**Hand-over after customer visit: chip removal for a line of machining centres**

The customer builds machining centres and needs a hinged belt chip conveyor with its own coolant tank for each. It takes steel chips and water-based coolant from under the machine, lifts the chips into a drum and sends the coolant back. We expect 200 a year.

**Where it goes**
- The first 2.5 m from the tail end slides under the machine: 400 mm high, 800 mm wide.
- The machine's chip opening is 2.2 m long and 400 mm wide, central, starting 250 mm in from the tail end. The machine encloses it.
- Overall at most 5.2 m long, 1.05 m wide, 2.0 m high.
- Chips drop into an open 200 litre drum on the floor, 880 mm tall, 570 mm across inside.
- The floor is out of level by up to 10 mm either way.

**What it must do**
- Carry 200 kg or 0.3 m³ of chips an hour, two shifts a day.
- Start with 35 kg of chips on it after a heavy cut.
- Hold 120 litres of coolant. Return 15 L/min at 0.2 bar to a G1/2 hose, with nothing thicker than 1.5 mm in it.
- Let the operator back the belt out of a jam.

**Safety and supply**
- A jammed belt stops by itself within 5 s when running, and within 15 s of a blocked start. Nothing restarts by itself after a stop, trip or power cut.
- Nobody may reach the moving belt at the discharge (ISO 13857).
- 460 V, three-phase, 60 Hz, from a 16 A IEC 60309 socket on the machine. Machine and conveyor exchange emergency stops; the machine calls for coolant and wants to know that the belt runs.

**Handling**
- Dry mass at most 650 kg. They have a 1 t crane with a spreader.
- The conveyor must lift clear of the tank for cleaning, and one man with a rope or truck should be able to drag the empty tank out.

# The design

## What the drum and the machine fix

The opening under the machine allows 400 mm; the drum's rim is at 880 mm. So the belt runs flat and low, then climbs. I put the tank's rim at 356, the trough's top at 340 and the discharge outlet at 920, which leaves 40 mm over the drum.

Load cases:
- **Flow.** At 2.75 m/min with cleats 127 mm apart, 21.6 cleats pass a minute. 0.3 m³/h is then 0.23 L a pocket. A pocket measures 127 × 488 × 25.4 mm = 1.57 L, so on the flat it is 15% full. At 60° chips only heap behind the cleat: if they lie at 40°, that holds 25.4² / (2 × tan 20°) × 488 mm³ = 0.43 L, still enough.
- **Pull.** I size for 40 kg, all on the incline. Its weight alone pulls 40 × 9.81 × sin 60° = 340 N. With belt friction I estimate 1,100 N, still to be tested.
- **Head torque.** 1,100 N × 51.4 mm = 57 N m running; I allow 63 N m to start.

## Choices that shape the machine

| Question | Taken | Alternative | Why it loses |
|---|---|---|---|
| Incline | 60°, with cleats | 30° | About 1,160 mm longer: 5.8 m against 5.2 m allowed |
| | | 45° | Fits, but takes 400 mm more floor and still needs cleats |
| Coolant | Separate pan, casing stands in it | Watertight casing | 120 L on 566 × 2,880 mm stands 74 mm deep, over the tail axle at 57 mm; and the tank couldn't be parted from the conveyor |
| Belt pull | Two side chains | Through the hinge knuckles | Their open curls of 1.5 mm sheet would carry the pull and wear in pitch |
| Drive | Gearmotor, chain 15:30 | Same motor straight on the shaft | 45 N m is less than the 57 needed |
| Jam detection | Count returning cleats | Motor current | Once bedded in, the limiter slips only a quarter above running torque, and a broken chain would go unnoticed |

## A belt that carries chips but isn't pulled by them

The belt has 312 pitches of 31.75 mm. Hinge plates, 500 and 505 mm wide in turn so that their wings lap, turn on 5 mm pins, which pass through the hollow pins of two C2052HP chains. The chains take the pull; 19.05 mm rollers carry the weight on 25 × 5 mm rails. Hold-downs keep the rollers in the lower bend, where tension would lift the belt.

Every fourth plate has a cleat. On the way back the cleats pass 2.5 mm over the trough's floor and sweep out what has fallen through. A lip at the head strips what hangs on them into the chute.

The tail needs no teeth: the rollers run round two plain wheels with bronze bushes and lip seals on a fixed 16 mm axle.

## Torque, slip and stopping

The motor gives 45 × 2 = 90 N m at the head shaft, before chain losses. A friction limiter slips at 81 N m as set, about 70 once bedded in. At 81 N m the belt pulls 81 / 0.0514 = 1,580 N.

An inductive monitor in the incline's floor watches the cleats and cuts off below 15 a minute, that is after 60 / 15 = 4 s. It bridges the first 9 s of a start. The belt's contactor and the pump's relay hold themselves in through the stops, so nothing restarts alone. Backward, the belt runs only while start is held.

The head shaft moves 18 mm back and 30 mm out on two screws. That 48 mm exceeds one pitch, so two worn links can be taken out, but none with a cleat: the gap of six pitches would take 4.2 s to pass and trip the monitor. The motor stays on the head and follows on its studs.

## Keeping coolant and chips apart

Coolant drains through 3 mm slots in the trough's sides and floor into the pan, then through a lift-out screen with 1 mm slots into a side sump, where the pump stands in a strainer with slots as narrow. Filled to 50 mm below its ledges, the pan holds 3,477 × 684 × 62 mm = 147 L, less about 15 L of steel in it. That level, 262, is below the tail wheels' hubs at 264. A coupling in the pump's lead parts conveyor from pan.

## Pieces at 200 machines a year

| Pieces | Material | Process and what it asks |
|---|---|---|
| Pan, trough, incline, hood | S235, 3 mm | Laser, press brake, some rolled; pan in two lengths, seam over a cross member |
| Slide and flip lids, trough cover, chain guard, chute | S235, 2 mm | Laser, brake; wide holes, since they sit on weldments |
| Hinge plates (312), cleats (78) | DC01, 1.5 and 2 mm | Stamped; 62,400 plates a year pay for progressive dies |
| Belt pins (310) | C10C wire | Cut; soft enough to flatten at both ends |
| Rails, hold-downs | S355 flat | Sawn or rolled; running faces unpainted |
| Head shaft, sprockets, tail wheels | C45 | Turned and ground, shaft and sprockets milled too; sprocket teeth and wheel rims hardened |
| Legs, ledges, bearers, bars | S235 stock | Sawn, drilled, tapped |
| Levelling pads (13) | Cast iron | Sand cast, only the screw's seat machined |
| Screen, strainer | Stainless 304, 1 mm | Laser, brake; strainer rolled and welded |
| Switch box | DC01, 2 mm | Laser, brake, welded; gasketed cover |

Bought: gearmotor, limiter, chains, take-up bearings, pump, monitor, switchgear, cables, lifting links, eye bolts and fasteners.

## Building it so that the belt still goes in

1. Weld and leak-test the pan; paint; fit feet, screen, strainer and pump.
2. Weld rails to each wall while it lies open, then join walls, floors, ties, hood and head. Paint.
3. Fit the tail axle and wheels, then slide the head shaft into its open slots.
4. Feed the pinned belt in from the head and close it with two master pins at windows in the walls.
5. Fit belt guards, flip lid, switch box, wiring, motor, drive chain with its guard, slide lid and the two-legged support.
6. Lower the conveyor into the pan, set the trough cover on it and bolt both down at the four lugs.

A drain duct and three extra pads travel loose on the belt. They come off before the conveyor slides under the machine.

## Check against the brief

- **Under the machine:** met; rim 356 high, 371 with the feet wound right out, pan 690 wide.
- **Chip opening:** met; infeed 2,325 × 464 mm. Between machine and hood 0.55 m of moving belt would lie open; a cover under the two rear anchor bolts closes it. Inside it is 84 mm high over the trough, 3 more than the hood's mouth, to clear the chips. It ends at the machine's edge; whether a hand still gets in beside it, under the machine, has to be checked with the customer.
- **Overall size:** met as drawn, 4,650 × 910 × 1,774 mm. That leaves 550 mm in length, 140 in width and 226 in height for the drum guard and a taller switch box, still to be checked.
- **Drum:** met; outlet 496 × 249 mm, diagonal 555, at 920. The drum must stand central within 7 mm, so the drum guard must get stops that centre it.
- **Floor:** 15 mm each way on the feet; on castors to be checked.
- **Output:** to be tested. The volume suffices if chips heap at 40° on the incline; loose or tangled ones may not.
- **Start with 35 kg:** to be tested. A bedded-in limiter leaves 70 against 63 N m, only 11%.
- **Two shifts:** wear to be tested; bearings and tail bushes need monthly grease.
- **Coolant volume:** met, about 130 L.
- **Return flow:** pump rated 20 L/min; flow at 0.2 bar into the G1/2 hose to be tested with the inlet's strainer fitted.
- **Chip size in coolant:** met, 1 mm. While the screen is out for rinsing, chips can get into the sump, so the pump has its own 1 mm strainer, which reaches above the coolant and comes out once the sump's lid is off. It covers two thirds of the sump's drain, so it must be out when chips are flushed from there.
- **Backing out of a jam:** met; reversing switch.
- **Jam stop:** met; 4 s running, 13 s at a blocked start.
- **No restart:** missed if a contactor welds. The sound circuit restarts nothing, but there is no safety relay, and a welded contactor would defeat every stop. So a second in series and a safety relay that checks both must be added. The rail is full, so the switch box must grow upward for them; by how much has to be worked out.
- **Reach at the discharge:** missed. The belt is 400 mm above the outlet and an arm reaches 850. A longer chute would lift the machine to about 2.2 m. The drum must stand there while the belt runs, and swarf is pulled off only with the isolator locked. A guard round outlet and drum, with a door switch that stops the belt, must be added; its floor space has to be worked out.
- **Supply and signals:** met; 0.7 A at 460 V through a 16 A plug, and an eight-pole socket for both emergency stops, the coolant call and the belt's running contact. For our trial run a bridging plug lets the conveyor run alone; while it is in, the machine's emergency stop doesn't act on the belt. So the plug stays in our workshop, and the socket leaves with a blind cap; until the machine's cable is in, the belt can't start.
- **Mass:** met by estimate, 547 kg; drum guard, castors and the larger switch box may add 103 kg at most.
- **Lifting:** missed for want of castors. The spreader lifts the conveyor from two links at the trough and two eyes at the head, but only once it and its tank have been slid out from under the machine. Pan and support must get castors for that, and the pan must stay on them deep under the machine, where nobody reaches its feet; their size and how they are levelled have to be worked out. The hood has no eyes: with two more there, somebody would hang the conveyor from four eye bolts alone, which must never carry it. With the rear anchor bolts out the trough cover lies loose and could fall, so it must be taken off before the lift.
- **Dragging the tank:** missed. The only hook is on the front wall, at the tail and so deepest under the machine. The rear wall must get one too; the pull is to be tested.
- **Yearly number:** 200, as the processes assume.

Two more weak spots: nothing warns of low coolant but a sight gauge, and both take-up screws must be turned alike by hand. The sump must get a float switch, and each take-up guide a scale.

To the buyer: the model that follows is still without drum guard, safety relay, second contactor, castors, rear hook, float switch and take-up scales. The last four can follow before delivery; the others hold up its release, and so does the check of the reach beside the trough cover.

design.py (build123d, millimetres) builds the pieces and their assembly, and ends with product, the parts list, where each made piece names the folder of its shop programs. Its other words: bodies: what moves as one, the first standing still; joins: how the copies of a body hold; joints: a tree, each at 0 in the pose drawn; after: joints that move first; holds_by: the pair that keeps a setting, or hand, or load; loose: taken away before the rest moves; flexible: thin and springy; stops: copies that meet at the end of a range; loops: pins that close a linkage; couples: gears, screws, belts and cables; followers: pushed along until they touch; order: each copy with the way it comes from, and how far; show: about six seconds of the product at work; set: formed after fitting; slack: loose by nature, but captive; limp: a chain's hinge; yearly: how many are made in a year; spec: the ratings, loads, sizes and flows of such a product; drives: what moves each axis; tools: tool points with their payload; harnesses: wires and cables with their ends, holds and runs, cut to length; tolerances: datums, sizes and fits that matter, by piece. Part 1 of 7:

FILE: design.py
"""Hinged steel belt chip conveyor in its coolant pan. The belt runs along +y; y = 0 is the tail axle, x = 0 the belt's middle."""
import functools
import math
from itertools import pairwise

from build123d import *


# ---- Sheet
T = 3  # casing and pan
COVER_T = 2  # lids and guards
SHEET_BREAK = 0.4  # ground on the open cut edges of pieces that are too large to tumble
UNIT_PLAY = 0.05  # between the fixed and the moving part of a bought unit

# ---- Belt
PITCH = 31.75
LINKS = 312
CLEAT_EVERY = 4
BELT_W = 505  # over the outer wings
PLATE_T = 1.5
PIN_D, PIN_L, MASTER_L = 5, 556.3, 558
CRIMP_L, CRIMP_T, CRIMP_W = 5, 2.8, 7  # flattened pin ends
KNUCKLES, KNUCKLE_PITCH, KNUCKLE_GAP, KNUCKLE_BORE, CURL = 24, 20, 0.5, 5.3, 300
KNUCKLE_R = KNUCKLE_BORE / 2 + PLATE_T
PLATE_EDGE = 3.9  # from a pin's axis to the plate's edge between two knuckles, which leaves 0.6 to the next plate's knuckle
PLATE_SPREAD = 0.6  # unpinned plates are eased apart by this much to let another in between them
WING_H, WING_NOTCH, WING_LAP, WING_STEP, WING_BEND_R, WING_LOW_R, WING_TOP_R = 20, 4.5, 7, 2.5, 1.2, 2, 5
KNUCKLE_END = BELT_W / 2 - WING_STEP - PLATE_T - WING_BEND_R - 0.1  # the two end knuckles run out to the wings' bends
KNUCKLE_EDGES = [-KNUCKLE_END, *((k - KNUCKLES / 2) * KNUCKLE_PITCH + s * KNUCKLE_GAP / 2 for k in range(1, KNUCKLES) for s in (-1, 1)), KNUCKLE_END]
KNUCKLE_SPANS = list(zip(KNUCKLE_EDGES[::2], KNUCKLE_EDGES[1::2]))
CLEAT_H, CLEAT_FOOT, CLEAT_T, CLEAT_L, CLEAT_Y = 25.4, 16, 2, 488, 8
CLEAT_RELIEF = 6  # under the trough's flanges and the skirts the cleat's ends are that much lower
FIRST_PIN_Y = 44  # the pin behind the first cleat
# Side chains: hollow-pin chain C2052HP (ANSI B29.100)
CHAIN_X, ROLLER_D, CHAIN_INNER, CHAIN_PLATE_T, CHAIN_PLATE_H = 263, 19.05, 9.4, 2, 15
HOLLOW_PIN_D, HOLLOW_PIN_BORE, HOLLOW_PIN_L = 7.22, 5.12, 20.2
COTTER_X, COTTER_HOLE, COTTER_WIRE = 275.1, 1.6, 1.4  # ISO 1234

# ---- Trough
CASE_W, TROUGH_TOP, TROUGH_H, TROUGH_L, FLANGE_W = 572, 340, 120, 2880, 54
HALF = CASE_W / 2
INSIDE, CLEAT_SHOULDER = HALF - T, HALF - FLANGE_W
TAIL_Z, TROUGH_BOTTOM = TROUGH_TOP - TROUGH_H / 2, TROUGH_TOP - TROUGH_H
DRAIN_YS, DRAIN_SLOTS, DRAIN_PITCH, DRAIN_SLOT, DRAIN_DROP = (450, 750, 1600, 2400), 17, 9, (36, 3), 12  # slotted fields keep the chips in the trough
FLOOR_SLOTS, FLOOR_SLOT_PITCH, FLOOR_SLOT = 5, 100, (60, 3)  # the trough empties with the pan; the returning cleats sweep the slots
RAIL_W, RAIL_T, RAIL_START, RAIL_PLAY = 25, 5, 26, 0.05
SIDE_GUIDE_W, SIDE_GUIDE_T, SIDE_GUIDE_LEAD = 10, 4, 30  # strips on the rails keep the chains in line; their ends lead in at that angle
INCLINE_GUIDE_L, INCLINE_GUIDE_Z = 880, 850
HOLD_PLAY, HOLD_LEAD = 1, 70  # curve hold-downs
TROUGH_RAIL_L = TROUGH_L - HOLD_LEAD - RAIL_START
FLARE_L, FLARE, RAMP_L, RAMP, FLARE_R = 30, 8, 45, 12, 50  # bent ends that lead the rollers in: lengths and degrees
SKIRT_W = 45  # the trough's flanges run on over wings and chains up to the head
TROUGH_COVER_Y, TROUGH_COVER_L, TROUGH_COVER_H, TROUGH_COVER_HALF = 2325, 550, 84, 240  # from the machine tool's edge to the hood; inside it is a little larger than the hood's mouth
COVER_TAB_X, COVER_TAB_END, COVER_TAB_L, COVER_TAB_LEAD = 292, 334, 64, 50  # its tabs lie on the rear anchor lugs
TIE_D, TIE_YS, TIE_ZS = 16, (250, 1100, 1950, 2800), (700, 1150)
TAIL_R = PITCH  # three pitches wrap the tail
TAIL_WHEEL_D, TAIL_WHEEL_T, TAIL_RIM_LEAD, TAIL_HUB_D, TAIL_HUB_L, TAIL_FILLET = 43.6, 8, 1.5, 32, 36, 1
TAIL_HUB_X = CHAIN_X - TAIL_HUB_L / 2
AXLE_D, AXLE_L, AXLE_PLAY, AXLE_LEAD, AXLE_DRILL_L, EDGE_BREAK = 16, 584, 0.05, 1, 32, 0.5
AXLE_FLAT, AXLE_FLAT_L, AXLE_HOLE_PLAY = 6, 10, 0.15  # a flat in the left wall's D-hole keeps the axle from turning
BUSH_D, BUSH_L, BUSH_GRIP, BUSH_GROOVE = 22, 25, 0.045, (8.8, 4)  # ISO 4379, sold s6; radius and width of its grease groove
LIP_SEAL_W, LIP_SEAL_RIM, LIP_SEAL_LIP, LIP_SEAL_GRIP = 4, 1, 0.6, 0.04  # the lips face outward, so that fresh grease drives the dirt out
THRUST_WASHER = (16.2, 30, 1.5)
CIRCLIP_X, CIRCLIP_GROOVE, CIRCLIP_SLOT = HALF + 1, 15.2, 1.1  # DIN 471 16 x 1
CIRCLIP_T, CIRCLIP_BACK, CIRCLIP_LUG, CIRCLIP_LUG_W, CIRCLIP_GAP, CIRCLIP_HOLE = 1, 2.2, 3.7, 3.4, 3.3, 1.7
COLLAR_D, COLLAR_L, COLLAR_PLAY = 28, 12, 0.3  # DIN 705 A 16

# ---- Incline and head
SLOPE = 60
SIN, COS, TAN, TAN_HALF = math.sin(math.radians(SLOPE)), math.cos(math.radians(SLOPE)), math.tan(math.radians(SLOPE)), math.tan(math.radians(SLOPE / 2))
RISE = 1549
CURVE_Y, CURVE_R, RETURN_R = 2900, 250, 200  # belt line through the bends
HEAD_Z, HEAD_TEETH = 1400, 10
HEAD_R = PITCH / 2 / math.sin(math.pi / HEAD_TEETH)
HEAD_TOP = RISE - COVER_T
HEAD_BOTTOM, HEAD_END, DISCHARGE_Y = 1270, 4390, 3900
FLOOR_DEPTH = TAIL_R + TROUGH_H / 2  # from the carrying run's pins to the incline's underside: as in the trough, so the cleats sweep the floor at one gap from lip to tail
FLOOR_Z, FLOOR_R, DRIP_H = HEAD_Z - HEAD_R + 2 * TAIL_R - FLOOR_DEPTH, 176, 25  # under the head; the bend's radius allows for the links' chords
SHIELD_W, SHIELD_PLAY = 35, 2  # two tongues of the floor run on under wings, ramps and sprockets to the nose panel
SHIELD_END = HEAD_END + (FLOOR_Z - HEAD_BOTTOM) / TAN - SHIELD_PLAY
CHUTE_HALF, CHUTE_Y, CHUTE_END = INSIDE - SHIELD_W, DISCHARGE_Y - 35, HEAD_END + 4
CHUTE_Z, CHUTE_SLOPE = 920, 55  # it keeps hands from the belt, and ends just over a 200 litre drum or a skip
CHUTE_END_H = HEAD_BOTTOM - T - CHUTE_Z
MONITOR_X, MONITOR_Z, MONITOR_SUNK = -180, 1180, 0.5  # an inductive speed switch in the floor counts the returning cleats
MONITOR_D, MONITOR_PITCH, MONITOR_THREAD_L, MONITOR_TAIL = 30, 1.5, 57, (14, 13)  # IEC 60947-5-2, M30; radius and length of the plain end that carries its connector
MONITOR_HOLE, MONITOR_BOSS_D, MONITOR_NUT_FLATS, MONITOR_NUT_H = 31, 48, 36, 5
NOSE_L, NOSE_TAB_L, NOSE_TAB = 160, 132, 75  # a panel shuts the head's end under the flip lid
SHAFT_SLOT = 30
LINK_WINDOW_FROM, LINK_WINDOW_TO, LINK_WINDOW_H, LINK_WINDOW_R = 16, 64, 56, 8  # beyond the shaft: the master pins and the chains' connecting links come out here
LID_Y, LID_Z, LID_FLANGE, LID_LIP, LID_HOOK, LID_PLAY = 3000, 475, 36, 16, 30, 1.5
LID_L = (RISE - LID_Z) / SIN
LID_SEAT = COVER_T  # the lid lies flat on the walls, whose broken edges clear its bends
LID_TAB_X, LID_TAB_W, LID_TAB_AT, LID_TAB_H, LID_TAB_SLOT = 200, 40, 36, 14, (46, 8, 2)  # two tabs on the hook drop into the head's top
LID_SCREW_PITCH, LID_SCREW_PAIR, LID_SCREW_DROP, LID_SLOT = 440, 30, 21, (15, 12)
SHOULDER_D, SHOULDER_L, SHOULDER_THREAD_L, SHOULDER_NECK_D, SHOULDER_NECK_L, SHOULDER_HEAD = 10, 10, 13, 6.2, 2.8, (16, 7, 5)  # ISO 7379: the lid's screws come tight on their nuts and leave its flanges free
LID_SCREWS = [(k + 0.5) * LID_SCREW_PITCH + s * LID_SCREW_PAIR / 2 for k in range(3) for s in (-1, 1)]
HOOD_FRONT_Z, HOOD_SLOPE, MOUTH_Z, MOUTH_W = 440, 14, 421, 474
EYE_X, HEAD_EYE_Y, EYE_PAD, EYE_PAD_T = 268, 4335, 30, 10
EYE_OD, EYE_WIRE, EYE_SHANK, EYE_COLLAR_D, EYE_COLLAR_T, EYE_NECK = 36, 8, 13, 20, 2.7, 6  # the sizes of DIN 580 M8
HINGE_D, HINGE_L, HINGE_NOSE, HINGE_PIN, HINGE_PIN_L, HINGE_PLAY, HINGE_X = 12, 60, 4, 7, 22, 0.1, 180
FLIP_L, FLIP_FLANGE, FLIP_PLAY, LID_CORNER = 162, 22, 1.5, 6
NAMEPLATE_Y, NAMEPLATE_Z, NAMEPLATE, NAMEPLATE_T, NAMEPLATE_CENTRES = 4010, 1505, (100, 50, 4), 1, 86
RIVET_D, RIVET_HOLE, RIVET_GRIP, RIVET_HEAD_D, RIVET_HEAD_H, RIVET_DOME = 3, 3.2, NAMEPLATE_T + T, 5.2, 1.8, 1.7  # DIN 660
TAP_M4, TAP_M5, TAP_M6, TAP_M8, CLEAR_M4, CLEAR_M6, CLEAR_M8 = 4, 5, 6, 8, 4.5, 6.6, 9
WIDE_M4, WIDE_M6 = 5, 7  # clearance holes in lids and guards, which sit on weldments


def slope_y(z, depth):
    """y on the incline at height z, that far behind the carrying run's pins."""
    return CURVE_Y + CURVE_R * TAN_HALF + (z - TAIL_Z - TAIL_R) / TAN + depth / SIN


def on_lid(along, depth):
    """(y, z) of a point that far up the slide lid and that far under its face."""
    return LID_Y + along * COS + depth * SIN, LID_Z + along * SIN - depth * COS


def belt_line(head_y, tail_y):
    """The pins' path from the top of the tail, as (length, curvature); a bend to the left is positive."""
    turn, lower_r = math.radians(SLOPE), CURVE_R + 2 * TAIL_R
    carry_y, return_y = slope_y(HEAD_Z + HEAD_R, 0), slope_y(HEAD_Z - HEAD_R, 2 * TAIL_R)
    return [(CURVE_Y - tail_y, 0), (turn * CURVE_R, 1 / CURVE_R),
            ((HEAD_Z + HEAD_R - TAIL_Z - TAIL_R) / SIN - 2 * CURVE_R * TAN_HALF, 0), (turn * CURVE_R, -1 / CURVE_R),
            (head_y - carry_y - CURVE_R * TAN_HALF, 0), (math.pi * HEAD_R, -1 / HEAD_R),
            (head_y - return_y - RETURN_R * TAN_HALF, 0), (turn * RETURN_R, 1 / RETURN_R),
            ((HEAD_Z - HEAD_R - TAIL_Z + TAIL_R) / SIN - (RETURN_R + lower_r) * TAN_HALF, 0), (turn * lower_r, -1 / lower_r),
            (CURVE_Y - tail_y, 0), (math.pi * TAIL_R, -1 / TAIL_R), (math.inf, 0)]


def laid_pins(head_y, tail_y, travel):
    """(y, z) of each pin and of the first again, one pitch apart along the belt line."""
    line = belt_line(head_y, tail_y)

    def point(s):
        y, z, way = tail_y, TAIL_Z + TAIL_R, 0
        for length, bend in line:
            step = min(s, length)
            turned = way + step * bend
            y += (math.sin(turned) - math.sin(way)) / bend if bend else step * math.cos(way)
            z += (math.cos(way) - math.cos(turned)) / bend if bend else step * math.sin(way)
            way, s = turned, s - step
            if s <= 0:
                return y, z

    s = FIRST_PIN_Y + travel - tail_y
    pins = [point(s)]
    for _ in range(LINKS):
        for _ in range(6):
            s += PITCH - math.dist(point(s), pins[-1])
        pins.append(point(s))
    return pins


def closing_gap(head_y, tail_y=0, travel=0):
    pins = laid_pins(head_y, tail_y, travel)
    return pins[-1][0] - pins[0][0]


HEAD_Y = 4250  # the take-up is set until the belt closes
for _ in range(6):
    HEAD_Y = round(HEAD_Y + closing_gap(HEAD_Y) / 2, 1)


@functools.cache
def belt_links(travel=0):
    """(y, z, angle) of each link's rear pin after that travel; the play at the tail takes up the chordal action."""
    tail_y = 0
    for _ in range(5):
        tail_y -= closing_gap(HEAD_Y, tail_y, travel) / 2
    pins = laid_pins(HEAD_Y, tail_y, travel)
    return [(*a, math.degrees(math.atan2(b[1] - a[1], b[0] - a[0]))) for a, b in zip(pins, pins[1:])]


# ---- Head shaft and take-up
SHAFT_D, SHAFT_PLAY, SHAFT_CHAMFER, SHAFT_LEFT, SHAFT_RIGHT = 25.4, 0.02, 1, -327, 393
KEY, KEY_L = 6.35, 34  # ANSI B17.1 square key for a 1 in shaft
KEY_FLOOR = math.sqrt(SHAFT_D ** 2 - KEY ** 2) / 2 - KEY / 2
KEY_ROOF = KEY_FLOOR + KEY + 0.15
SPROCKET_T, SPROCKET_OD, SPROCKET_HUB_D, SPROCKET_L, SPROCKET_FILLET = 8.4, 112, 52, 40, 2
TOOTH_LEAD, TOOTH_LEAD_H = 1, 5  # the tips taper, to find the gap between the link plates
CHIP_CLEARANCE = 1.5  # pitch-line clearance of a conveyor sprocket, ISO 1977
SPROCKET_X = CHAIN_X + SPROCKET_T / 2  # its outer face
SET_SCREW_AT, SET_SCREW_L, INSERT_SCREW_AT, INSERT_SCREW_L, MOTOR_SCREW_AT, LIMITER_SCREW_AT = 28, 10, 15.2, 6, -16, -17.5
BEARING_X, BEARING_WAYS, BEARING_GROOVE, BEARING_H, BEARING_SEAT, BEARING_NOSE = 304, 76, 12, 89, 36, 35  # take-up unit UCT205-16
BEARING_W, BEARING_BOSS_W, BEARING_SLIDE_L, BEARING_TAIL, BEARING_TAIL_H, BEARING_WINDOW, BEARING_EYE = 24, 32, 51, 62, 51, (16, 32), 19
INSERT_D, INSERT_L, INSERT_BACK, BALL_TRACK_D, BALL_TRACK_W, SEAL_D, SEAL_RECESS = 33.8, 34.1, 14.3, 40, 15, 48, 3
NIPPLE_THREAD_L, NIPPLE_LEAD, NIPPLE_FLATS, NIPPLE_HEX_H, NIPPLE_BORE, NIPPLE_MOUTH, NIPPLE_BALL = 5.5, 0.6, 7, 3, 2.5, (1, 0.5), 1.8  # DIN 71412 A M6
ELBOW_NIPPLE_FLATS, ELBOW_NIPPLE_H, ELBOW_NIPPLE_AXIS = 9, 12.5, 8  # DIN 71412 C M6
NIPPLE_HEAD = [(3, 0), (2.45, 1.4), (2.45, 2.8), (3.25, 3.8), (3.25, 4.9), (1.6, 7.5)]  # radius and height
GREASE_WAY, GREASE_TAP_L, GREASE_SPOT_D, GREASE_SPOT, EXTENSION_L, EXTENSION_FLATS = 3, 8, 11, 0.5, 50, 9  # the nipples stand outside the guards
TAKE_UP_BACK, TAKE_UP_OUT, TAKE_UP_D, TAKE_UP_SCREW_L, TAKE_UP_PITCH = 18, 30, 12, 130, 1.75
CASTLE_H, CASTLE_HEX_H, CASTLE_CROWN_D, CASTLE_SLOT, CASTLE_AT = 10, 6, 16, 3.5, 13  # DIN 979 M12; its face lies that far from the screw's tip
SPRING_PIN_AT, SPRING_PIN_D, SPRING_PIN_WALL, SPRING_PIN_SLOT = 5.4, 3, 0.6, 0.4  # ISO 8752, closed to its hole from 3.4
GUIDE_BACK, GUIDE_L, GUIDE_W, GUIDE_TOP, GUIDE_TONGUE, GUIDE_PLAY = 110, 185, 35, 58, 11, 0.25
GUIDE_MIDDLE, GUIDE_SHOULDER, GUIDE_TIP = BEARING_X - HALF, BEARING_H / 2 + 1.5, BEARING_WAYS / 2 + GUIDE_PLAY
LUG_W, LUG_T = GUIDE_W, 12
TAKE_UP_RATIO = TAKE_UP_PITCH / 360  # mm a degree
BELT_GUARD_H, BELT_GUARD_L, BELT_GUARD_TIP, BELT_GUARD_R, EXTENSION_HOLE = 72, 143, 16, 5, 12
BELT_GUARD_Y = HEAD_Y + BEARING_NOSE + TAKE_UP_OUT
BELT_GUARD_HOLES = [(80, z) for z in (-27, 27)]
COVER_DEPTH, COVER_H, COVER_FOOT = 46, 126, 42
COVER_HOLES = [(GUIDE_L / 2 - GUIDE_BACK, z) for z in (-93, 93)]

# ---- Drive
DRIVE_PITCH, DRIVE_ROLLER, DRIVE_LINKS, DRIVE_TOOTH_T = 12.7, 8.51, 66, 7.2  # ISO 606 08B-1
DRIVE_INNER, DRIVE_OUTER, DRIVE_PLATE_T, DRIVE_PLATE_H, DRIVE_PIN_D, DRIVE_PIN_L = 7.8, 11.4, 1.6, 11.8, 4.4, 17
MOTOR_TEETH, LIMITER_TEETH, DRIVE_X = 15, 30, 354
MOTOR_R, LIMITER_R = (DRIVE_PITCH / 2 / math.sin(math.pi / n) for n in (MOTOR_TEETH, LIMITER_TEETH))
CENTRES = 275
for _ in range(6):
    CHAIN_LEAN = math.asin((MOTOR_R - LIMITER_R) / CENTRES)
    CENTRES = (DRIVE_LINKS - (MOTOR_TEETH + LIMITER_TEETH) / 2 - (MOTOR_TEETH - LIMITER_TEETH) * CHAIN_LEAN / math.pi) * DRIVE_PITCH / 2 / math.cos(CHAIN_LEAN)
MOTOR_X, MOTOR_Z, MOTOR_H, MOTOR_FOOT_T, MOTOR_SHAFT_D, MOTOR_SHAFT_L = 321, 1668, 80, 10, 20, 38
DRIVE_ANGLE = math.degrees(math.asin((MOTOR_Z - HEAD_Z) / CENTRES))
MOTOR_Y = HEAD_Y - CENTRES * math.cos(math.radians(DRIVE_ANGLE))
MOTOR_HOLE_XS, MOTOR_HOLE_YS = (-80, -30), (-55, 55)
MOTOR_HOLES = [(x, y) for x in MOTOR_HOLE_XS for y in MOTOR_HOLE_YS]
MOTOR_FOOT_X, MOTOR_FOOT, MOTOR_PEDESTAL, MOTOR_RIB_T, MOTOR_JOURNAL = -55, (78, 136), (74, 76), 8, 60
GEAR_CASE = [(0, 30, 4), (-12, 42, 6), (-52, 42), (-52, 50, 3), (-69, 50), (-69, 68, 5), (-125, 68, 5), (-125, 41), (-131, 41)]  # along the shaft: x, radius and fillet
FRAME_R, FRAME_END, FRAME_GROOVES, FRAME_GROOVE_W, FRAME_GROOVE = 46, -262, 8, 6, 4
COWL_R, COWL_END, COWL_FILLET, VENTS, VENT, VENT_PCD = 50, -305, 10, 12, (20, 5), 52
MOTOR_BOX_X, MOTOR_BOX_Y, MOTOR_BOX, MOTOR_BOX_R, MOTOR_LID_T, MOTOR_LID_EAVE = -212, -62, (60, 56, 64), 8, 6, 1
MOTOR_GLAND, ELBOW_D, ELBOW_NUT_D = (-202, -92, -56), 20, 18
ELBOW_BORE, ELBOW_SEAL_L, MOTOR_BOX_WALL, MOTOR_BOX_FLOOR = 15, 12, 3, -50
MOTOR_LID_SCREWS, MOTOR_LID_BOSS_D, MOTOR_LID_SCREW_L, MOTOR_LID_RECESS_D = (46, 50), 10, 12, 8
MOTOR_BOARD, MOTOR_BOARD_Z, MOTOR_POST_PITCH, MOTOR_POST_L, MOTOR_MARKS = (54, 10, 14), 14, 12, 8, ("U1", "V1", "W1", "PE")  # its terminal board, with M4 posts
MOTOR_KEY, MOTOR_KEY_L, MOTOR_KEY_TOP, MOTOR_KEY_ROOF = 6, 26, 12.5, 12.8  # DIN 6885
MOTOR_SPROCKET_OD, MOTOR_HUB_D, MOTOR_HUB_L = 65.5, 45, 28
MOTOR_RPM, MOTOR_TORQUE = 17.3, 45  # at 60 Hz, N m; the head shaft needs 57 to run and 63 to start under a full heap, and the motor can give it 86
SLIP_TORQUE, BEDDED_TORQUE = 81, 70  # N m at which the limiter slips, as set and once bedded in; the belt monitor stops the motor whenever the belt stands
MOTOR_BEARER_W, MOTOR_BEARER_H, MOTOR_BEARER_L, MOTOR_BEARER_END = 25, 16, 400, -15  # two bars spread the chain's pull over the head's top
MOTOR_STUD_L, MOTOR_STUD_TOP = 60, 64  # above the head
STUD_NUT_H = 4  # ISO 4035 thin nut, locks the stud to its bearer
LIMITER_D, LIMITER_BACK, LIMITER_L, LIMITER_NECK, LIMITER_HUB_D, LIMITER_THREAD_D, LIMITER_OD = 89, 23, 62, 49, 52, 42, 126.1
LIMITER_FLANGE, LIMITER_PLATE, LIMITER_SPRING_T, LIMITER_NUT_AT, LIMITER_NUT_FLATS, LIMITER_NUT_H = 12, 11, 3, 18, 60, 12
POST, POST_T, POST_L, POST_YS, POST_HOLE = 40, 20, 84, (-90, 55), 67  # flat bar between the casing and the chain guard, on the upper guide
SPACER_L, SPACER_YS = 28, (-56, 72)  # the same bar under the lower guide
GUARD_X, GUARD_DEPTH = HALF + POST, 75
GUARD_OUTLINE = [(135, 83), (0, 328), (-115, 328), (-165, 83), (-75, -88), (90, -88)]  # about the head shaft
GUARD_FIXINGS = [(y, GUIDE_TOP + POST_HOLE) for y in POST_YS] + [(y, -GUIDE_TOP - SPACER_L / 2) for y in SPACER_YS]
GUARD_STUDS, STUD_D, STUD_THREAD_L, STUD_DRILL_L = [(-135, 83), (105, 83), (-100, 308), (-77, -56)], 14, 12, 17
GUARD_SHAFT_SLOT, GUARD_MOTOR_SLOT, MOTOR_LIFT = 36, 30, 20  # the motor is set up or down on its studs, so that the chain follows the take-up
STUD_L = GUARD_DEPTH - 2 * COVER_T

# ---- Switch box
BRACKET_X, BRACKET_Y, BRACKET_W, BRACKET_TOP, BRACKET_R = 12, 3680, 156, 1774, 4
BRACKET_T, BRACKET_FOOT = 5, 100
BRACKET_SLOT_X, BRACKET_SLOT_W, BRACKET_SLOT_ZS = 34, 7, (1572, 1691)
# The box lies along the head, from the front motor bearer to the bracket, with its controls to the right and its cover to the left.
# Its own x runs from its rear end forward, y up from its middle, and z from the wall with the controls to the cover.
BOX_L, BOX_H, BOX_D, BOX_T, BOX_X, BOX_LIP, GLAND_LIP = 430, 210, 130, 2, 66, 18, 52
BOX_Y, BOX_Z = BRACKET_Y + BRACKET_T + BOX_L, HEAD_TOP + MOTOR_BEARER_H + BOX_H / 2
BOX_FIXINGS = [(y, BOX_X - BRACKET_X + s * BRACKET_SLOT_X) for s in (-1, 1) for y in (-88, 20)]
GASKET_T, GASKET_GAP, GASKET_W = 6, 3.8, 12  # free and fitted thickness
DOOR_L, DOOR_Z = BOX_L - GLAND_LIP + GASKET_W, BOX_D + GASKET_GAP
DOOR_SCREWS = [(x, y) for y in (-93, 93) for x in (20, DOOR_L / 2, DOOR_L - 20)]
DOOR_BOSS_D, DOOR_BOSS_L, DOOR_SPIGOT_D, DOOR_BOSS_HOLE, DOOR_THREAD_L, DOOR_DRILL_L = 10, 14, 7, 7.2, 8, 11  # blind bosses stop the cover at the gasket's fitted thickness
DOOR_SPIGOT_L = BOX_T + GASKET_GAP
BOX_SCREW_L, SEALING_NUT_H = 16, 6
PANEL_X, PANEL_L, PANEL_H, PANEL_SCREWS = 156, 300, 140, (260, 120)
STANDOFF_D, STANDOFF_L, STANDOFF_THREAD_L, STANDOFF_DRILL_L = 6, 12, 7, 9  # ISO 13918 IT
DIN_L, DIN_H, DIN_SCREWS, DIN_SCREW_PITCH = PANEL_L, 7.5, 3, 125
DIN_W, DIN_CROWN, DIN_T, DIN_HOLE, DIN_FOOT, DIN_CLAW = 35, 27, 1, 4.5, (43, 3), 0.6  # EN 60715, and the foot of a device on it
WIREWAY_X, WIREWAY_Y, WIREWAY_L, WIREWAY_W, WIREWAY_H, WIREWAY_T = 60, 76, 220, 25, 100, 1.5
WIREWAY_SLOT, WIREWAY_SILL, WIREWAY_PITCH, WIREWAY_GATES = 8, 6, 20, (80, 100, 200)  # a finger is broken out at the relay and at each breaker
WIREWAY_LID_H, WIREWAY_LID_T, WIREWAY_BARB = 7, 1, (0.5, 2)
DEVICE_HOLE, DEVICE_NOTCH_W, DEVICE_NOTCH = 22.3, 3.2, 24.1  # IEC 60947-5-1
CAMS_AT, BUTTONS_AT = [(340, 55), (340, -55)], [(394, -30), (394, -75), (394, 15)]  # isolator and reverser; start, stop and emergency stop
SUPPLY_GLAND_AT, MOTOR_GLAND_AT, GLAND_PLAY = (408, 60), (408, -70), 0.5  # each beside its switch
PUMP_GLAND_AT, SENSOR_SOCKETS_AT, SOCKET_AT = (-80, 70), [(-80, 107), (-46, 107)], (80, 70)  # in the rear end; the sockets are for the lid's switch, the belt monitor and the machine tool's signals
SOCKET_D, SOCKET_L, SOCKET_THREAD, SOCKET_DEEP, SOCKET_INSERT, SOCKET_PCD, SOCKET_PIN, SOCKET_KEY, SOCKET_LEADS_PCD = 15, 13, 12, 8, 8, 5.5, 0.9, 1.2, 9  # IEC 61076-2-101
PORT_L, PORT_BORE, PORT_DEEP, PORT_PCD, PORT_PIN, PORT_PIN_L = 12, 8.2, 9, 5, 1, 6  # M12 male, A-coded, on the belt monitor and the lid's switch
SOCKET_CAP_L = 8  # a blind cap closes the signal socket until the machine tool's cable takes its place
BOX_EARTH_AT, EARTH_STUD_L, EARTH_HOLE, LUG_RING_T, LUG_REACH = (70, 28), 16, 8, 0.8, 22
STUD_FLANGE_D, STUD_FLANGE_T, LUG_RING_D, LUG_HOLE, LUG_NECK, LUG_BARREL_D = 7.5, 1, 11, 6.4, 4, 5
LOCK_WASHER_M6 = (6.4, 11, 0.7)  # DIN 6797 A, pressed flat
# Switchgear on the rail: width, height, shoulder, nose and depth; behind the wall: width, height and depth
BREAKER, CONTACTOR, RELAY, CONTROL_SUPPLY = (45, 89, 44, 45, 70), (45, 58, 51, 35, 73), (17.5, 90, 44, 45, 60), (55, 90, 72, 60, 84)
TERMINAL, FUSE_TERMINAL, END_CLAMP = (5.2, 48, 31, 33, 42), (6.2, 58, 31, 38, 55), (6, 44, 24, 30, 30)
STRIP, STRIP_GAP = [END_CLAMP, CONTROL_SUPPLY, RELAY, *[BREAKER, CONTACTOR] * 2, *[FUSE_TERMINAL] * 3, *[TERMINAL] * 3, END_CLAMP], 0.1  # the pump's starter, the belt's, and the low terminals together
CAM_BLOCK, CAM_ROW, BUTTON_BLOCK, BUTTON_ROW = (43, 43, 49), 15, (30, 36, 45), 11
BARREL_D, BARREL_L, STEM_D, STEM_L, BEZEL_D, BEZEL_H, BUTTON_TRAVEL, STOP_HEAD_D, STOP_HEAD_ZS = 22, 12, 16, 14, 29.5, 9, 4, 40, (18, 30, 33)
DIAL_W, DIAL_T, DIAL_MARK, KNOB_D, KNOB_T, GRIP = 48, 6, (4, 1.2, 0.4), 30, 5, (9, 36, 21)
ISOLATOR_ANGLES, REVERSER_ANGLES = (0, 90), (-60, 0, 60)  # off and on; back, off and forward
HASP_T, HASP_W, HASP_PLAY, PADLOCK_HOLE, PADLOCK_Z = 4, 8.5, 0.3, 5, 19  # a padlock holds the main switch off
ENTRY_D, ENTRY_DEEP, ENTRY_DROP, TWIN, CLAMP = 2.8, 8, 8, 4, (7, 6)  # terminals; a twin takes two cores
BAR_W, BAR_T, CAGE_H = 3.6, 1.5, 5  # a terminal's current bar, with a clamping cage at each end
SPINDLE_D, SPINDLE_L, FINGER_W = 14, BOX_T + CAM_BLOCK[2] - ENTRY_DEEP, 2.5  # the knob's spindle works the contact fingers

# ---- Flip lid interlock: a cam on the lid forces a position switch open
INTERLOCK_X, INTERLOCK_SCREW_L, INTERLOCK_PLAY = -130, 40, 0.5
LID_CAM_R, LID_CAM_NOTCH, LID_CAM_RAMP, LID_CAM_T, LID_CAM_SLOT = 37, 31.5, 15, 6, 9
LIMIT_W, LIMIT_H, LIMIT_BEHIND, LIMIT_AHEAD, LIMIT_CENTRES, LIMIT_HOLE = 31, 30, 55, 12, 20, 4.3  # EN 50047, from its screw holes
LIMIT_AXIS, LIMIT_FREE, LIMIT_TRAVEL, PLUNGER_D, PLUNGER_ROLLER_D, PLUNGER_ROLLER_W = 12.5, 31, 6, 8, 11, 4

# ---- Pan
PAN_W, PAN_L, PAN_FRONT, PAN_RIM, PAN_BOTTOM = 690, 3505, -155, 356, 197
PAN_HALF, PAN_REAR, PAN_FLOOR = PAN_W / 2, PAN_FRONT + PAN_L, PAN_BOTTOM + T
FRONT_RAKE = 10  # the front wall leans out
FRONT_FOOT, FRONT_H = (PAN_RIM - PAN_FLOOR) * math.tan(math.radians(FRONT_RAKE)), (PAN_RIM - PAN_FLOOR) / math.cos(math.radians(FRONT_RAKE))
LEDGE_Z, LEDGE, LEDGE_START, LEDGE_END = 312, 30, -138, 2740
RIM_END, DECK_L = 3130, 120
PAN_SEAM = 1250  # two lengths, butt welded over a cross member and ground flush
BEARER, BEARER_YS = TROUGH_BOTTOM - PAN_FLOOR, (150, PAN_SEAM, 2250, 2840)
ANCHOR_YS, ANCHOR_X, ANCHOR_W, ANCHOR_L, ANCHOR_END, ANCHOR_T, ANCHOR_SLOT = (1300, 2690), 325, 52, 90, 15, 8, (12, 8)
LIFT_X, LIFT_AT = (HALF + PAN_HALF - T) / 2, 32  # a link on each front lug lies folded under the rim, and swings up over it for the hook; the centre of mass is between these and the head's eyes
LIFT_WIRE, LIFT_INSIDE, LIFT_EAR, LIFT_NOTCH = 8, (60, 35), (36, 22, 12), (12, 10, 5)  # master link DIN 5688-3 A 8; width, height and radius of its ear and of the notch
LEDGE_L, LEDGE_HOLE_X, LEDGE_HOLE_YS = LEDGE_END - LEDGE_START, PAN_HALF - T - ANCHOR_X, [y - LEDGE_START for y in ANCHOR_YS]
CROSS_YS, CROSS_L, CROSS_W, CROSS_H, CROSS_WALL = (*BEARER_YS[:3], 3150), 670, 50, 25, 2.5
LEG, LEG_X, LEG_BOTTOM = 30, 290, 125
CAP_T, CAP_DEEP, CAP_WALL, CAP_RIBS, CAP_RIB_PITCH, CAP_RIB_H, CAP_RIB_T, CAP_GRIP = 5, 17, 1.6, 4, 3.7, 1.2, 0.9, 0.08  # plugs in the tubes' ends
LEG_L = PAN_BOTTOM - CROSS_H - LEG_BOTTOM
HOOK_X, HOOK_DROP, HOOK_W, HOOK_T, HOOK_R, HOOK_LEG, HOOK_TIP = 298, 17, 30, 4, 10, 75, 10  # a strap on the front wall, to drag the empty pan by
JACK_D, PAN_JACK_L, SUPPORT_JACK_L, PAN_HEX_Z, SUPPORT_HEX_Z = 16, 140, 395, 40, 365
PAD_D, PAD_H, PAD_RIM, PAD_TOP_D, PAD_DRAFT, PAD_SEAT, PAD_SEAT_D = 100, 20, 6, 34, 3, 14, 16.5
SPARE_PADS = [(104, 11), (0, 11), (-64, 13)]  # they lie loose on the belt: x, and the cleat behind each
GAUGE_Y, GAUGE_Z, GAUGE_CENTRES, GAUGE_HOLE = 3030, 264, 76, 10.5
GAUGE_FACE, GAUGE_T, GAUGE_WINDOW, GAUGE_BOLT_D, GAUGE_BOLT_L, GAUGE_HEAD, GAUGE_BORE = (35, 108, 8), 17, (17.5, 50, 2), 10, 21, (15, 5), 5
PAN_DRAIN, SUMP_DRAIN = (200, 3270), (-440, 2840)  # in the floors
PLUG_D, PLUG_PITCH, PLUG_HOLE, BOSS_D, BOSS_L = 20, 1.5, 22, 38, 16
PLUG_L, PLUG_HEAD_D, PLUG_HEAD_T, PLUG_SOCKET, PLUG_SOCKET_L, SEALING_RING = 14, 25, 4, 10, 7.5, (20.2, 24, 1.5)  # DIN 908 and 7603
SUMP_W, SUMP_Y, SUMP_L, SUMP_EAVE, SUMP_LID_T, SUMP_EAR = 133, 2790, 180, 6, 6, (18, 30)
SUMP_POST, SUMP_POST_XS = 20, (-455, -369)  # the lid is bolted to two tapped blocks
SUMP_BOLTS = [(x, SUMP_Y + SUMP_L / 2 + s * (SUMP_L / 2 - T - SUMP_POST / 2)) for x, s in zip(SUMP_POST_XS, (-1, 1))]
SUMP_WINDOW, SCREEN_Y, SCREEN_Z = (130, 80, 5), SUMP_Y + SUMP_L / 2, 255  # a screen that lifts out of two guides covers the window
SCREEN_W, SCREEN_H, SCREEN_T, SCREEN_FLANGE, SCREEN_TRAY, SCREEN_GRIP = 170, 150, 1, 11.5, 30, 20
SCREEN_SLOTS, SCREEN_PITCH, SCREEN_SLOT, SCREEN_ROWS = 50, 2.5, (38, 1), 42
SCREEN_GUIDE, SCREEN_GUIDE_L, SCREEN_PLAY = 15, 140, 1
STRAINER_D, STRAINER_PLAY, STRAINER_SILL, STRAINER_SLOTS, STRAINER_SLOT = 104, 1, 5, 72, (40, 1)  # the pump stands in it, also while the screen is out
PUMP_X, PUMP_Y, PUMP_PCD, PUMP_HOLE, PUMP_DEEP = -412, 2880, 115, 96, 90
PUMP_BOWL_D, PUMP_BOWL_H, PUMP_STEM_D, PUMP_INLET_D, PUMP_FLANGE_D, PUMP_FLANGE_T = 90, 32, 48, 24, 130, 8
PUMP_MOTOR = [(38, PUMP_FLANGE_T), (38, 26), (53, 38, 8), (53, 152), (55, 152), (55, 172, 8), (44, 172), (44, 182), (50, 182), (50, 188, 3)]  # neck, frame and cap: radius, height and fillet
PUMP_BOX_AT, PUMP_BOX, PUMP_BOX_DEEP, PUMP_HUB_D, PUMP_HUB_REACH = (10, -57, 166), (84, 32, 10), 34, 20, 90

PUMP_EAR_AT, PUMP_EAR, PUMP_COVER_X, PUMP_COVER = (56, 20, 160), (10, 30), 32, (19, 24)  # the cap's screw boss and the terminal box's round cover: radius and length
PUMP_GLAND_L, PUMP_GLAND_TILT = 36, 40  # its lead leaves the terminal box downward, toward the casing
OUTLET, OUTLET_TOP, PIPE_D, PIPE_BORE, PIPE_L, PIPE_THREAD = (-26, 100), 70, 20.96, 15, 150, 13  # G1/2
OUTLET_D, OUTLET_ARM_D, OUTLET_ARM_Z = 32, 28, 24

# ---- Support
SUPPORT_Y, SUPPORT_X, TUBE, TUBE_WALL, SUPPORT_TOP = 3600, 235, 50, 2.5, 1020
FOOT_BAR_L, FOOT_BAR_T, FOOT_BAR_TOP, SUPPORT_JACK_X = 674, 25, 320, 312
GUSSET_L, GUSSET_T, GUSSET_HOLES = 150, 6, [(-35, 30), (-35, 100), (-85, 30)]  # from the square corner
BRACE_Z, SLEEVE_D, SLEEVE_HOLE, CLEAR_M10, GUSSET_HOLE, SUPPORT_BOLT_L = 480, 16, 16.1, 11, 12, 70
UPPER_GUSSET_Y, LOWER_GUSSET_Z = SUPPORT_Y - GUSSET_HOLES[0][0], BRACE_Z - GUSSET_HOLES[0][1]
UPPER_GUSSET_Z = (UPPER_GUSSET_Y - GUSSET_L - slope_y(0, FLOOR_DEPTH)) * TAN
LOWER_GUSSET_Y = slope_y(LOWER_GUSSET_Z, FLOOR_DEPTH) + GUSSET_L
BRACE_Y = LOWER_GUSSET_Y + GUSSET_HOLES[2][0] - 20
LEG_BOLTS = [(SUPPORT_Y, UPPER_GUSSET_Z + z) for _, z in GUSSET_HOLES[:2]]
BRACE_BOLTS = [(LOWER_GUSSET_Y + y, BRACE_Z) for y, _ in GUSSET_HOLES[::2]]
SUPPORT_LEG_L, SUPPORT_LEG_HOLES = SUPPORT_TOP - FOOT_BAR_TOP, [z - FOOT_BAR_TOP for _, z in LEG_BOLTS]
BRACE_L, BRACE_HOLES = SUPPORT_Y - TUBE / 2 - BRACE_Y, [y - BRACE_Y for y, _ in BRACE_BOLTS]

# ---- Cables: polyurethane jackets, proof against oil and coolant
CORD_D, CORD_MM2, CABLE_D, CABLE_MM2, SENSOR_CABLE_D = 12, 2.5, 9, 1.5, 5  # supply; motor and pump; lid switch and belt monitor
LAY_PLAY = 0.3  # between a cable and what it is tied to
GLAND_D, SUPPLY_GLAND_D, GLAND_THREAD_L, GLAND_NUT_H = 16, 20, 8, 5  # M16 and M20 x 1.5, EN 62444
GLAND_GRIP, JACKET_IN, ELBOW_JACKET_IN = 14, 12, 16  # where a gland's seal grips, and how far a jacket reaches into the box and into the motor's elbow
GLAND = {GLAND_D: (19, 18, 22, 22), SUPPLY_GLAND_D: (24, 23, 25, 26)}  # across flats, cap, length, and the locknut's flats
KNEE_D, KNEE_BORE, KNEE_H, KNEE_ARM, KNEE_R, KNEE_RAKE = 21, 14, 28, 18, 14, 25  # the supply's elbow gland points down, and so far back that the cord passes the motor's gland
BRIDGE, BRIDGE_NOTCH, TIE_STAGGER = (36, 9, 4), (20, 4, 1.5), 5  # length, height and radius of a tie bridge and of its notch; each cable has a tie of its own
BRIDGE_TAB, BRIDGE_TAB_DEEP, BRIDGE_PLAY = 4, 2.5, 0.25  # two tabs set a bridge in the sheet, and its weld shuts their slots
PUMP_CABLE_DEPTH, PUMP_TIES, CORD_DEPTH, CORD_TIES = 80, (1110, 830, 550, 270, 0), 175, (1200, 1060)  # on the left wall: under the slide lid's face, and up it
PUMP_PLUG_AT, PUMP_PLUG_OFF = 135, 10  # the pump's coupling: up the wall, and off it
LEG_TIES, NECK_TIE = (870, 730, 590, 450), (2960, 400)
BRACKET_TIE, TIE_HOLE, TIE_HOLES_APART = (80, 1578), 6, 12  # the motor cable's tie passes through the bracket, behind the cable
CLIP_T, CLIP_W, CLIP_ARM, CLIP_END, CLIP_HOLE, CLIP_BEND, CLIP_GRIP = 0.8, 12, 15, 20.5, 5.3, 1.5, 1.8  # a rubber-lined steel clip on the foot bar takes a pull on the cord
LINER_T, LINER_W, LINER_LIP, LINER_LAP, LINER_PLAY, LINER_RUN, LINER_ARC = 1.5, 14.4, 0.8, 2, 0.1, 5.9, 289
CLIP_LOOP, CLIP_SCREW_AT = CORD_D / 2 + LINER_T + CLIP_T, (CLIP_ARM - SUPPORT_X, TUBE / 2, -FOOT_BAR_T / 2)
LANE_Y, OUTER_LANE_Y, PUMP_SLOT, STUB = WIREWAY_Y + WIREWAY_W / 2, 94, 150, 21  # in the box: the looms' lane, that of the pump's cores and the earth bond, and a wire's straight length before its terminal
BOND_Z, POWER_Z, PUMP_Z, CONTROL_Z = 24, 46, 66, 86  # in the wireways 460 V lies deep and 24 V under the lid
POWER_X, CONTROL_X, CROSSING_Z, CORE_FORK_X, OVER_Z = 310, 370, 78, 364, 98  # the looms change wireways behind and before the cam switches, and the cables' cores pass over them
SUPPLY_PLUG_AT, SUPPLY_PLUG_D, SUPPLY_ENTRY, SUPPLY_GRIP = (-170, 700), 60, 20, [(16, 0, 3), (17, 24), (25, 45, 10), (26, 84)]  # the cord reaches under the pan to the machine tool
SHROUD_AT, SHROUD_L, SHROUD_D, SHROUD_BORE, PRONG_PCD, PRONG_D, EARTH_PRONG_D, PRONG_L = 90, 37, 49.2, 43, 26.5, 5, 7, 36  # IEC 60309

# ---- Drain duct, which lies loose on the belt
DUCT_L, DUCT_W, DUCT_H, DUCT_AT, DUCT_SKEW = 1270, 105, 130, (-186, 925), 1.2
DUCT_FLANGE_L, DUCT_FLANGE_DROP = 270, 18
SPOUT_Y, SPOUT_W, SPOUT_H, SPOUT_L = 25, 170, 122, 98
DUCT_PORT_Y, DUCT_PORT_D = 130, 90
DUCT_TILT = math.degrees(math.atan(DUCT_FLANGE_DROP / DUCT_W))

# ---- Fasteners: across flats, head height, nut height
HEX = {4: (7, 2.8, 3.2), 5: (8, 3.5, 4.7), 6: (10, 4, 5.2), 8: (13, 5.3, 6.8), 10: (16, 6.4, 8.4), 12: (18, 7.5, 10.8), 16: (24, 10, 14.8)}
WASHER_M5, WASHER_M12 = (5.3, 10, 1), (13, 24, 2.5)  # ISO 7089: bore, outside, thickness
CAP_HEAD, BUTTON_HEAD = {4: (7, 4, 3)}, {4: (7.6, 2.2, 2.5), 6: (10.5, 3.3, 4)}  # ISO 4762 and 7380: across, height, socket
WELD_NUT, PILOT = {6: (8, 11, 5), 8: (10.5, 14, 6.5)}, 0.15  # DIN 929: hole in the sheet, across flats, height; the pilot's length as a share of the height
LOCK_NUT = {4: (6.6, 5), 6: (9.4, 7)}  # ISO 10511 and 7040: crown, height
FLANGE_HEAD = {5: (11.8, 1, 5.4, 8), 6: (14.2, 1.1, 6.6, 10), 8: (17.9, 1.2, 8, 13), 10: (21.8, 1.5, 10, 15)}  # DIN 6921 and 6923: flange, its edge, height, across flats; the locking teeth are left off
TAP_DRILL, DRILL_POINT = {4: 3.3, 5: 4.2, 6: 5, 8: 6.8, 10: 8.5, 12: 10.2, 16: 14}, 118

LOW, HIGH = (Align.CENTER, Align.CENTER, Align.MIN), (Align.CENTER, Align.CENTER, Align.MAX)
AHEAD = (Align.CENTER, Align.MIN, Align.MIN)
CUT = Mode.SUBTRACT


# ======================================================================== outlines
def outline(corners):
    """A face through corners (u, v) or (u, v, radius)."""
    points, ends, edges = [Vector(*c[:2]) for c in corners], [], []
    for k, corner in enumerate(corners):
        p, r = points[k], corner[2] if len(corner) > 2 else 0
        back, on = (points[k - 1] - p).normalized(), (points[(k + 1) % len(points)] - p).normalized()
        half = math.radians(back.get_angle(on)) / 2
        ends.append((p + back * r / math.tan(half), p + on * r / math.tan(half)))
        if r:
            edges.append(Edge.make_three_point_arc(ends[-1][0], p + (back + on).normalized() * (r / math.sin(half) - r), ends[-1][1]))
    edges += [Edge.make_line(a[1], b[0]) for a, b in zip(ends, ends[1:] + ends[:1]) if (a[1] - b[0]).length > 1e-6]
    face = Face(Wire(edges))
    return face if face.normal_at().Z > 0 else -face


def turned_profile(corners):
    """Half the section of a round piece, from corners (radius, height) or (radius, height, fillet)."""
    return outline([(0, corners[0][1]), *corners, (0, corners[-1][1])])


def folded(path, t, radii=None):
    """The section of a bent strip: one face follows path, the metal lies t to its left (right, if negative). radii: inside, one a bend; one thickness if left out."""
    points = [Vector(*p) for p in path]
    ways = [(b - a).normalized() for a, b in zip(points, points[1:])]
    near, far = [], []
    for p, a, b, r in zip(points, ways[:1] + ways, ways + ways[-1:], [0, *(radii or [abs(t)] * (len(path) - 2)), 0]):
        q = p + Vector(-a.Y - b.Y, a.X + b.X) * (t / (1 + a.dot(b)))
        outside = a.cross(b).Z * t > 0
        near.append((p.X, p.Y, r and r + abs(t) * outside))
        far.append((q.X, q.Y, r and r + abs(t) * (not outside)))
    return outline(near + far[::-1])


def outline_edges(sheet):
    """The edges round both sides of a flat or folded sheet, without those of its holes."""
    meeting = {}
    for face in sheet.faces():
        for edge in face.edges():
            meeting.setdefault(edge, []).append(face)
    sides, edges = list(sheet.faces().sort_by(SortBy.AREA)[-2:]), []
    for face in sides:
        for edge in face.outer_wire().edges():
            other = next(f for f in meeting[edge] if not f.is_same(face))
            if other.normal_at(edge @ 0.5).dot(face.normal_at(edge @ 0.5)) < 0.5:
                edges.append(edge)
            elif other not in sides:
                sides.append(other)
    return edges


def dressed(blank, seam=math.inf):
    """A sheet with its outline broken on both sides; the end at y = seam stays square for its butt weld."""
    with BuildPart() as sheet:
        add(blank)
        chamfer([edge for edge in outline_edges(sheet.part) if abs((edge @ 0.5).Y - seam) > SHEET_BREAK], SHEET_BREAK)
    return sheet.part


def from_neck(points):
    """(y, z) points about the origin of the incline's pieces, the foot of the seam with the trough."""
    return [(p[0] - TROUGH_L, p[1] - TROUGH_BOTTOM, *p[2:]) for p in points]


def box_tube(w, h, wall):
    with BuildSketch() as tube:
        RectangleRounded(w, h, 2 * wall)
        RectangleRounded(w - 2 * wall, h - 2 * wall, wall, mode=CUT)
    return tube.sketch


def blind_thread(d, thread_l, drill_l):
    """The room of a tapped blind hole that runs down from the origin."""
    core = TAP_DRILL[d] / 2
    with BuildPart() as hole:
        with BuildSketch(Plane.XZ):
            add(outline([(0, 0), (d / 2, 0), (d / 2, -thread_l), (core, -thread_l), (core, -drill_l), (0, -drill_l - core / math.tan(math.radians(DRILL_POINT / 2)))]))
        revolve(axis=Axis.Z)
    return hole.part


# ======================================================================== belt
def knuckle(length):
    with BuildPart() as curl:
        with BuildSketch(Plane.XZ):
            with Locations((0, PLATE_T / 2 - KNUCKLE_R)):
                Rectangle(length, PLATE_T)
        revolve(axis=Axis((0, 0, 0), (-1, 0, 0)), revolution_arc=CURL)
        with Locations((0, 0, -KNUCKLE_R)):
            Box(length, PLATE_EDGE, PLATE_T, align=AHEAD)
    return curl.part


def hinge_plate(width):
    """Origin on the rear pin; the front pin lies at y = PITCH. The wings are folded up from the plate's ends"""
    with BuildPart() as plate:
        with BuildSketch(Plane.XZ.offset(-PLATE_EDGE)):
            add(folded([(-width / 2, WING_NOTCH), (-width / 2, -KNUCKLE_R), (width / 2, -KNUCKLE_R), (width / 2, WING_NOTCH)], PLATE_T, [WING_BEND_R] * 2))
        extrude(amount=2 * PLATE_EDGE - PITCH)
        with BuildSketch(Plane.YZ.offset(-width / 2), Plane.YZ.offset(width / 2 - PLATE_T)):  # wings, which lap those of the next plates
            add(outline([(-WING_LAP, WING_NOTCH, WING_LOW_R), (PITCH + WING_LAP, WING_NOTCH, WING_LOW_R), (PITCH + WING_LAP, WING_H, WING_TOP_R), (-WING_LAP, WING_H, WING_TOP_R)]))
        extrude(amount=PLATE_T)
        for k, (left, right) in enumerate(KNUCKLE_SPANS):
            with Locations(Location(((left + right) / 2, k % 2 * PITCH, 0), (0, 0, k % 2 * 180))):
                add(knuckle(right - left))
    return plate.part


def make_outer_hinge_plate():
    return hinge_plate(BELT_W)


def make_inner_hinge_plate():
    return hinge_plate(BELT_W - 2 * WING_STEP)


def cleat_blank():
    low = CLEAT_H - CLEAT_RELIEF
    half = [(CLEAT_L / 2, 0), (CLEAT_L / 2, low, CLEAT_T), (CLEAT_SHOULDER, low, CLEAT_T), (CLEAT_SHOULDER, CLEAT_H, CLEAT_T)]
    with BuildPart() as cleat:
        with BuildSketch(Plane.YZ):
            add(folded([(0, CLEAT_H), (0, 0), (CLEAT_FOOT, 0)], CLEAT_T))
        extrude(amount=CLEAT_L / 2, both=True)
        with BuildSketch(Plane.XZ):  # both ends are relieved
            add(outline(half + [(-x, *rest) for x, *rest in reversed(half)]))
        extrude(amount=-CLEAT_FOOT, mode=Mode.INTERSECT)
    return cleat.part


def make_cleat():
    with BuildPart() as cleat:
        add(cleat_blank())
        with BuildSketch(Plane.YZ):  # both edges of the blade's tip are broken
            with Locations((0, CLEAT_H), (CLEAT_T, CLEAT_H)):
                RegularPolygon(SHEET_BREAK, 4)
        extrude(amount=CLEAT_L / 2, both=True, mode=CUT)
    return cleat.part


def belt_pin_blank():
    with BuildPart() as pin:
        Cylinder(PIN_D / 2, PIN_L, rotation=(0, 90, 0))
    return pin.part


def make_belt_pin():
    with BuildPart() as pin:
        Cylinder(PIN_D / 2, PIN_L - 2 * CRIMP_L, rotation=(0, 90, 0))
        with GridLocations(PIN_L - CRIMP_L, 0, 2, 1):  # crimped after fitting
            Box(CRIMP_L, CRIMP_W, CRIMP_T)
    return pin.part


def make_master_pin():
    with BuildPart() as pin:
        Cylinder(PIN_D / 2, MASTER_L, rotation=(0, 90, 0))
        chamfer(pin.edges().filter_by(GeomType.CIRCLE), EDGE_BREAK)
        with GridLocations(2 * COTTER_X, 0, 2, 1):
            Hole(COTTER_HOLE / 2)
    return pin.part


def make_cotter_pin():
    with BuildPart() as pin:
        with BuildSketch(Plane.YZ):  # the legs, bent back round the master pin
            Circle((PIN_D + COTTER_WIRE) / 2)
            Circle(PIN_D / 2, mode=CUT)
            Rectangle(2 * PIN_D, PIN_D, align=(Align.CENTER, Align.MIN), mode=CUT)
        extrude(amount=COTTER_WIRE / 2, both=True)
        Cylinder(COTTER_WIRE / 2 - 0.02, PIN_D + 1)
        with Locations((0, 0, PIN_D / 2 + COTTER_WIRE)):  # eye
            Cylinder(COTTER_WIRE, COTTER_WIRE, rotation=(0, 90, 0))
            Cylinder(COTTER_WIRE / 2 - 0.1, COTTER_WIRE, rotation=(0, 90, 0), mode=CUT)
    return pin.part
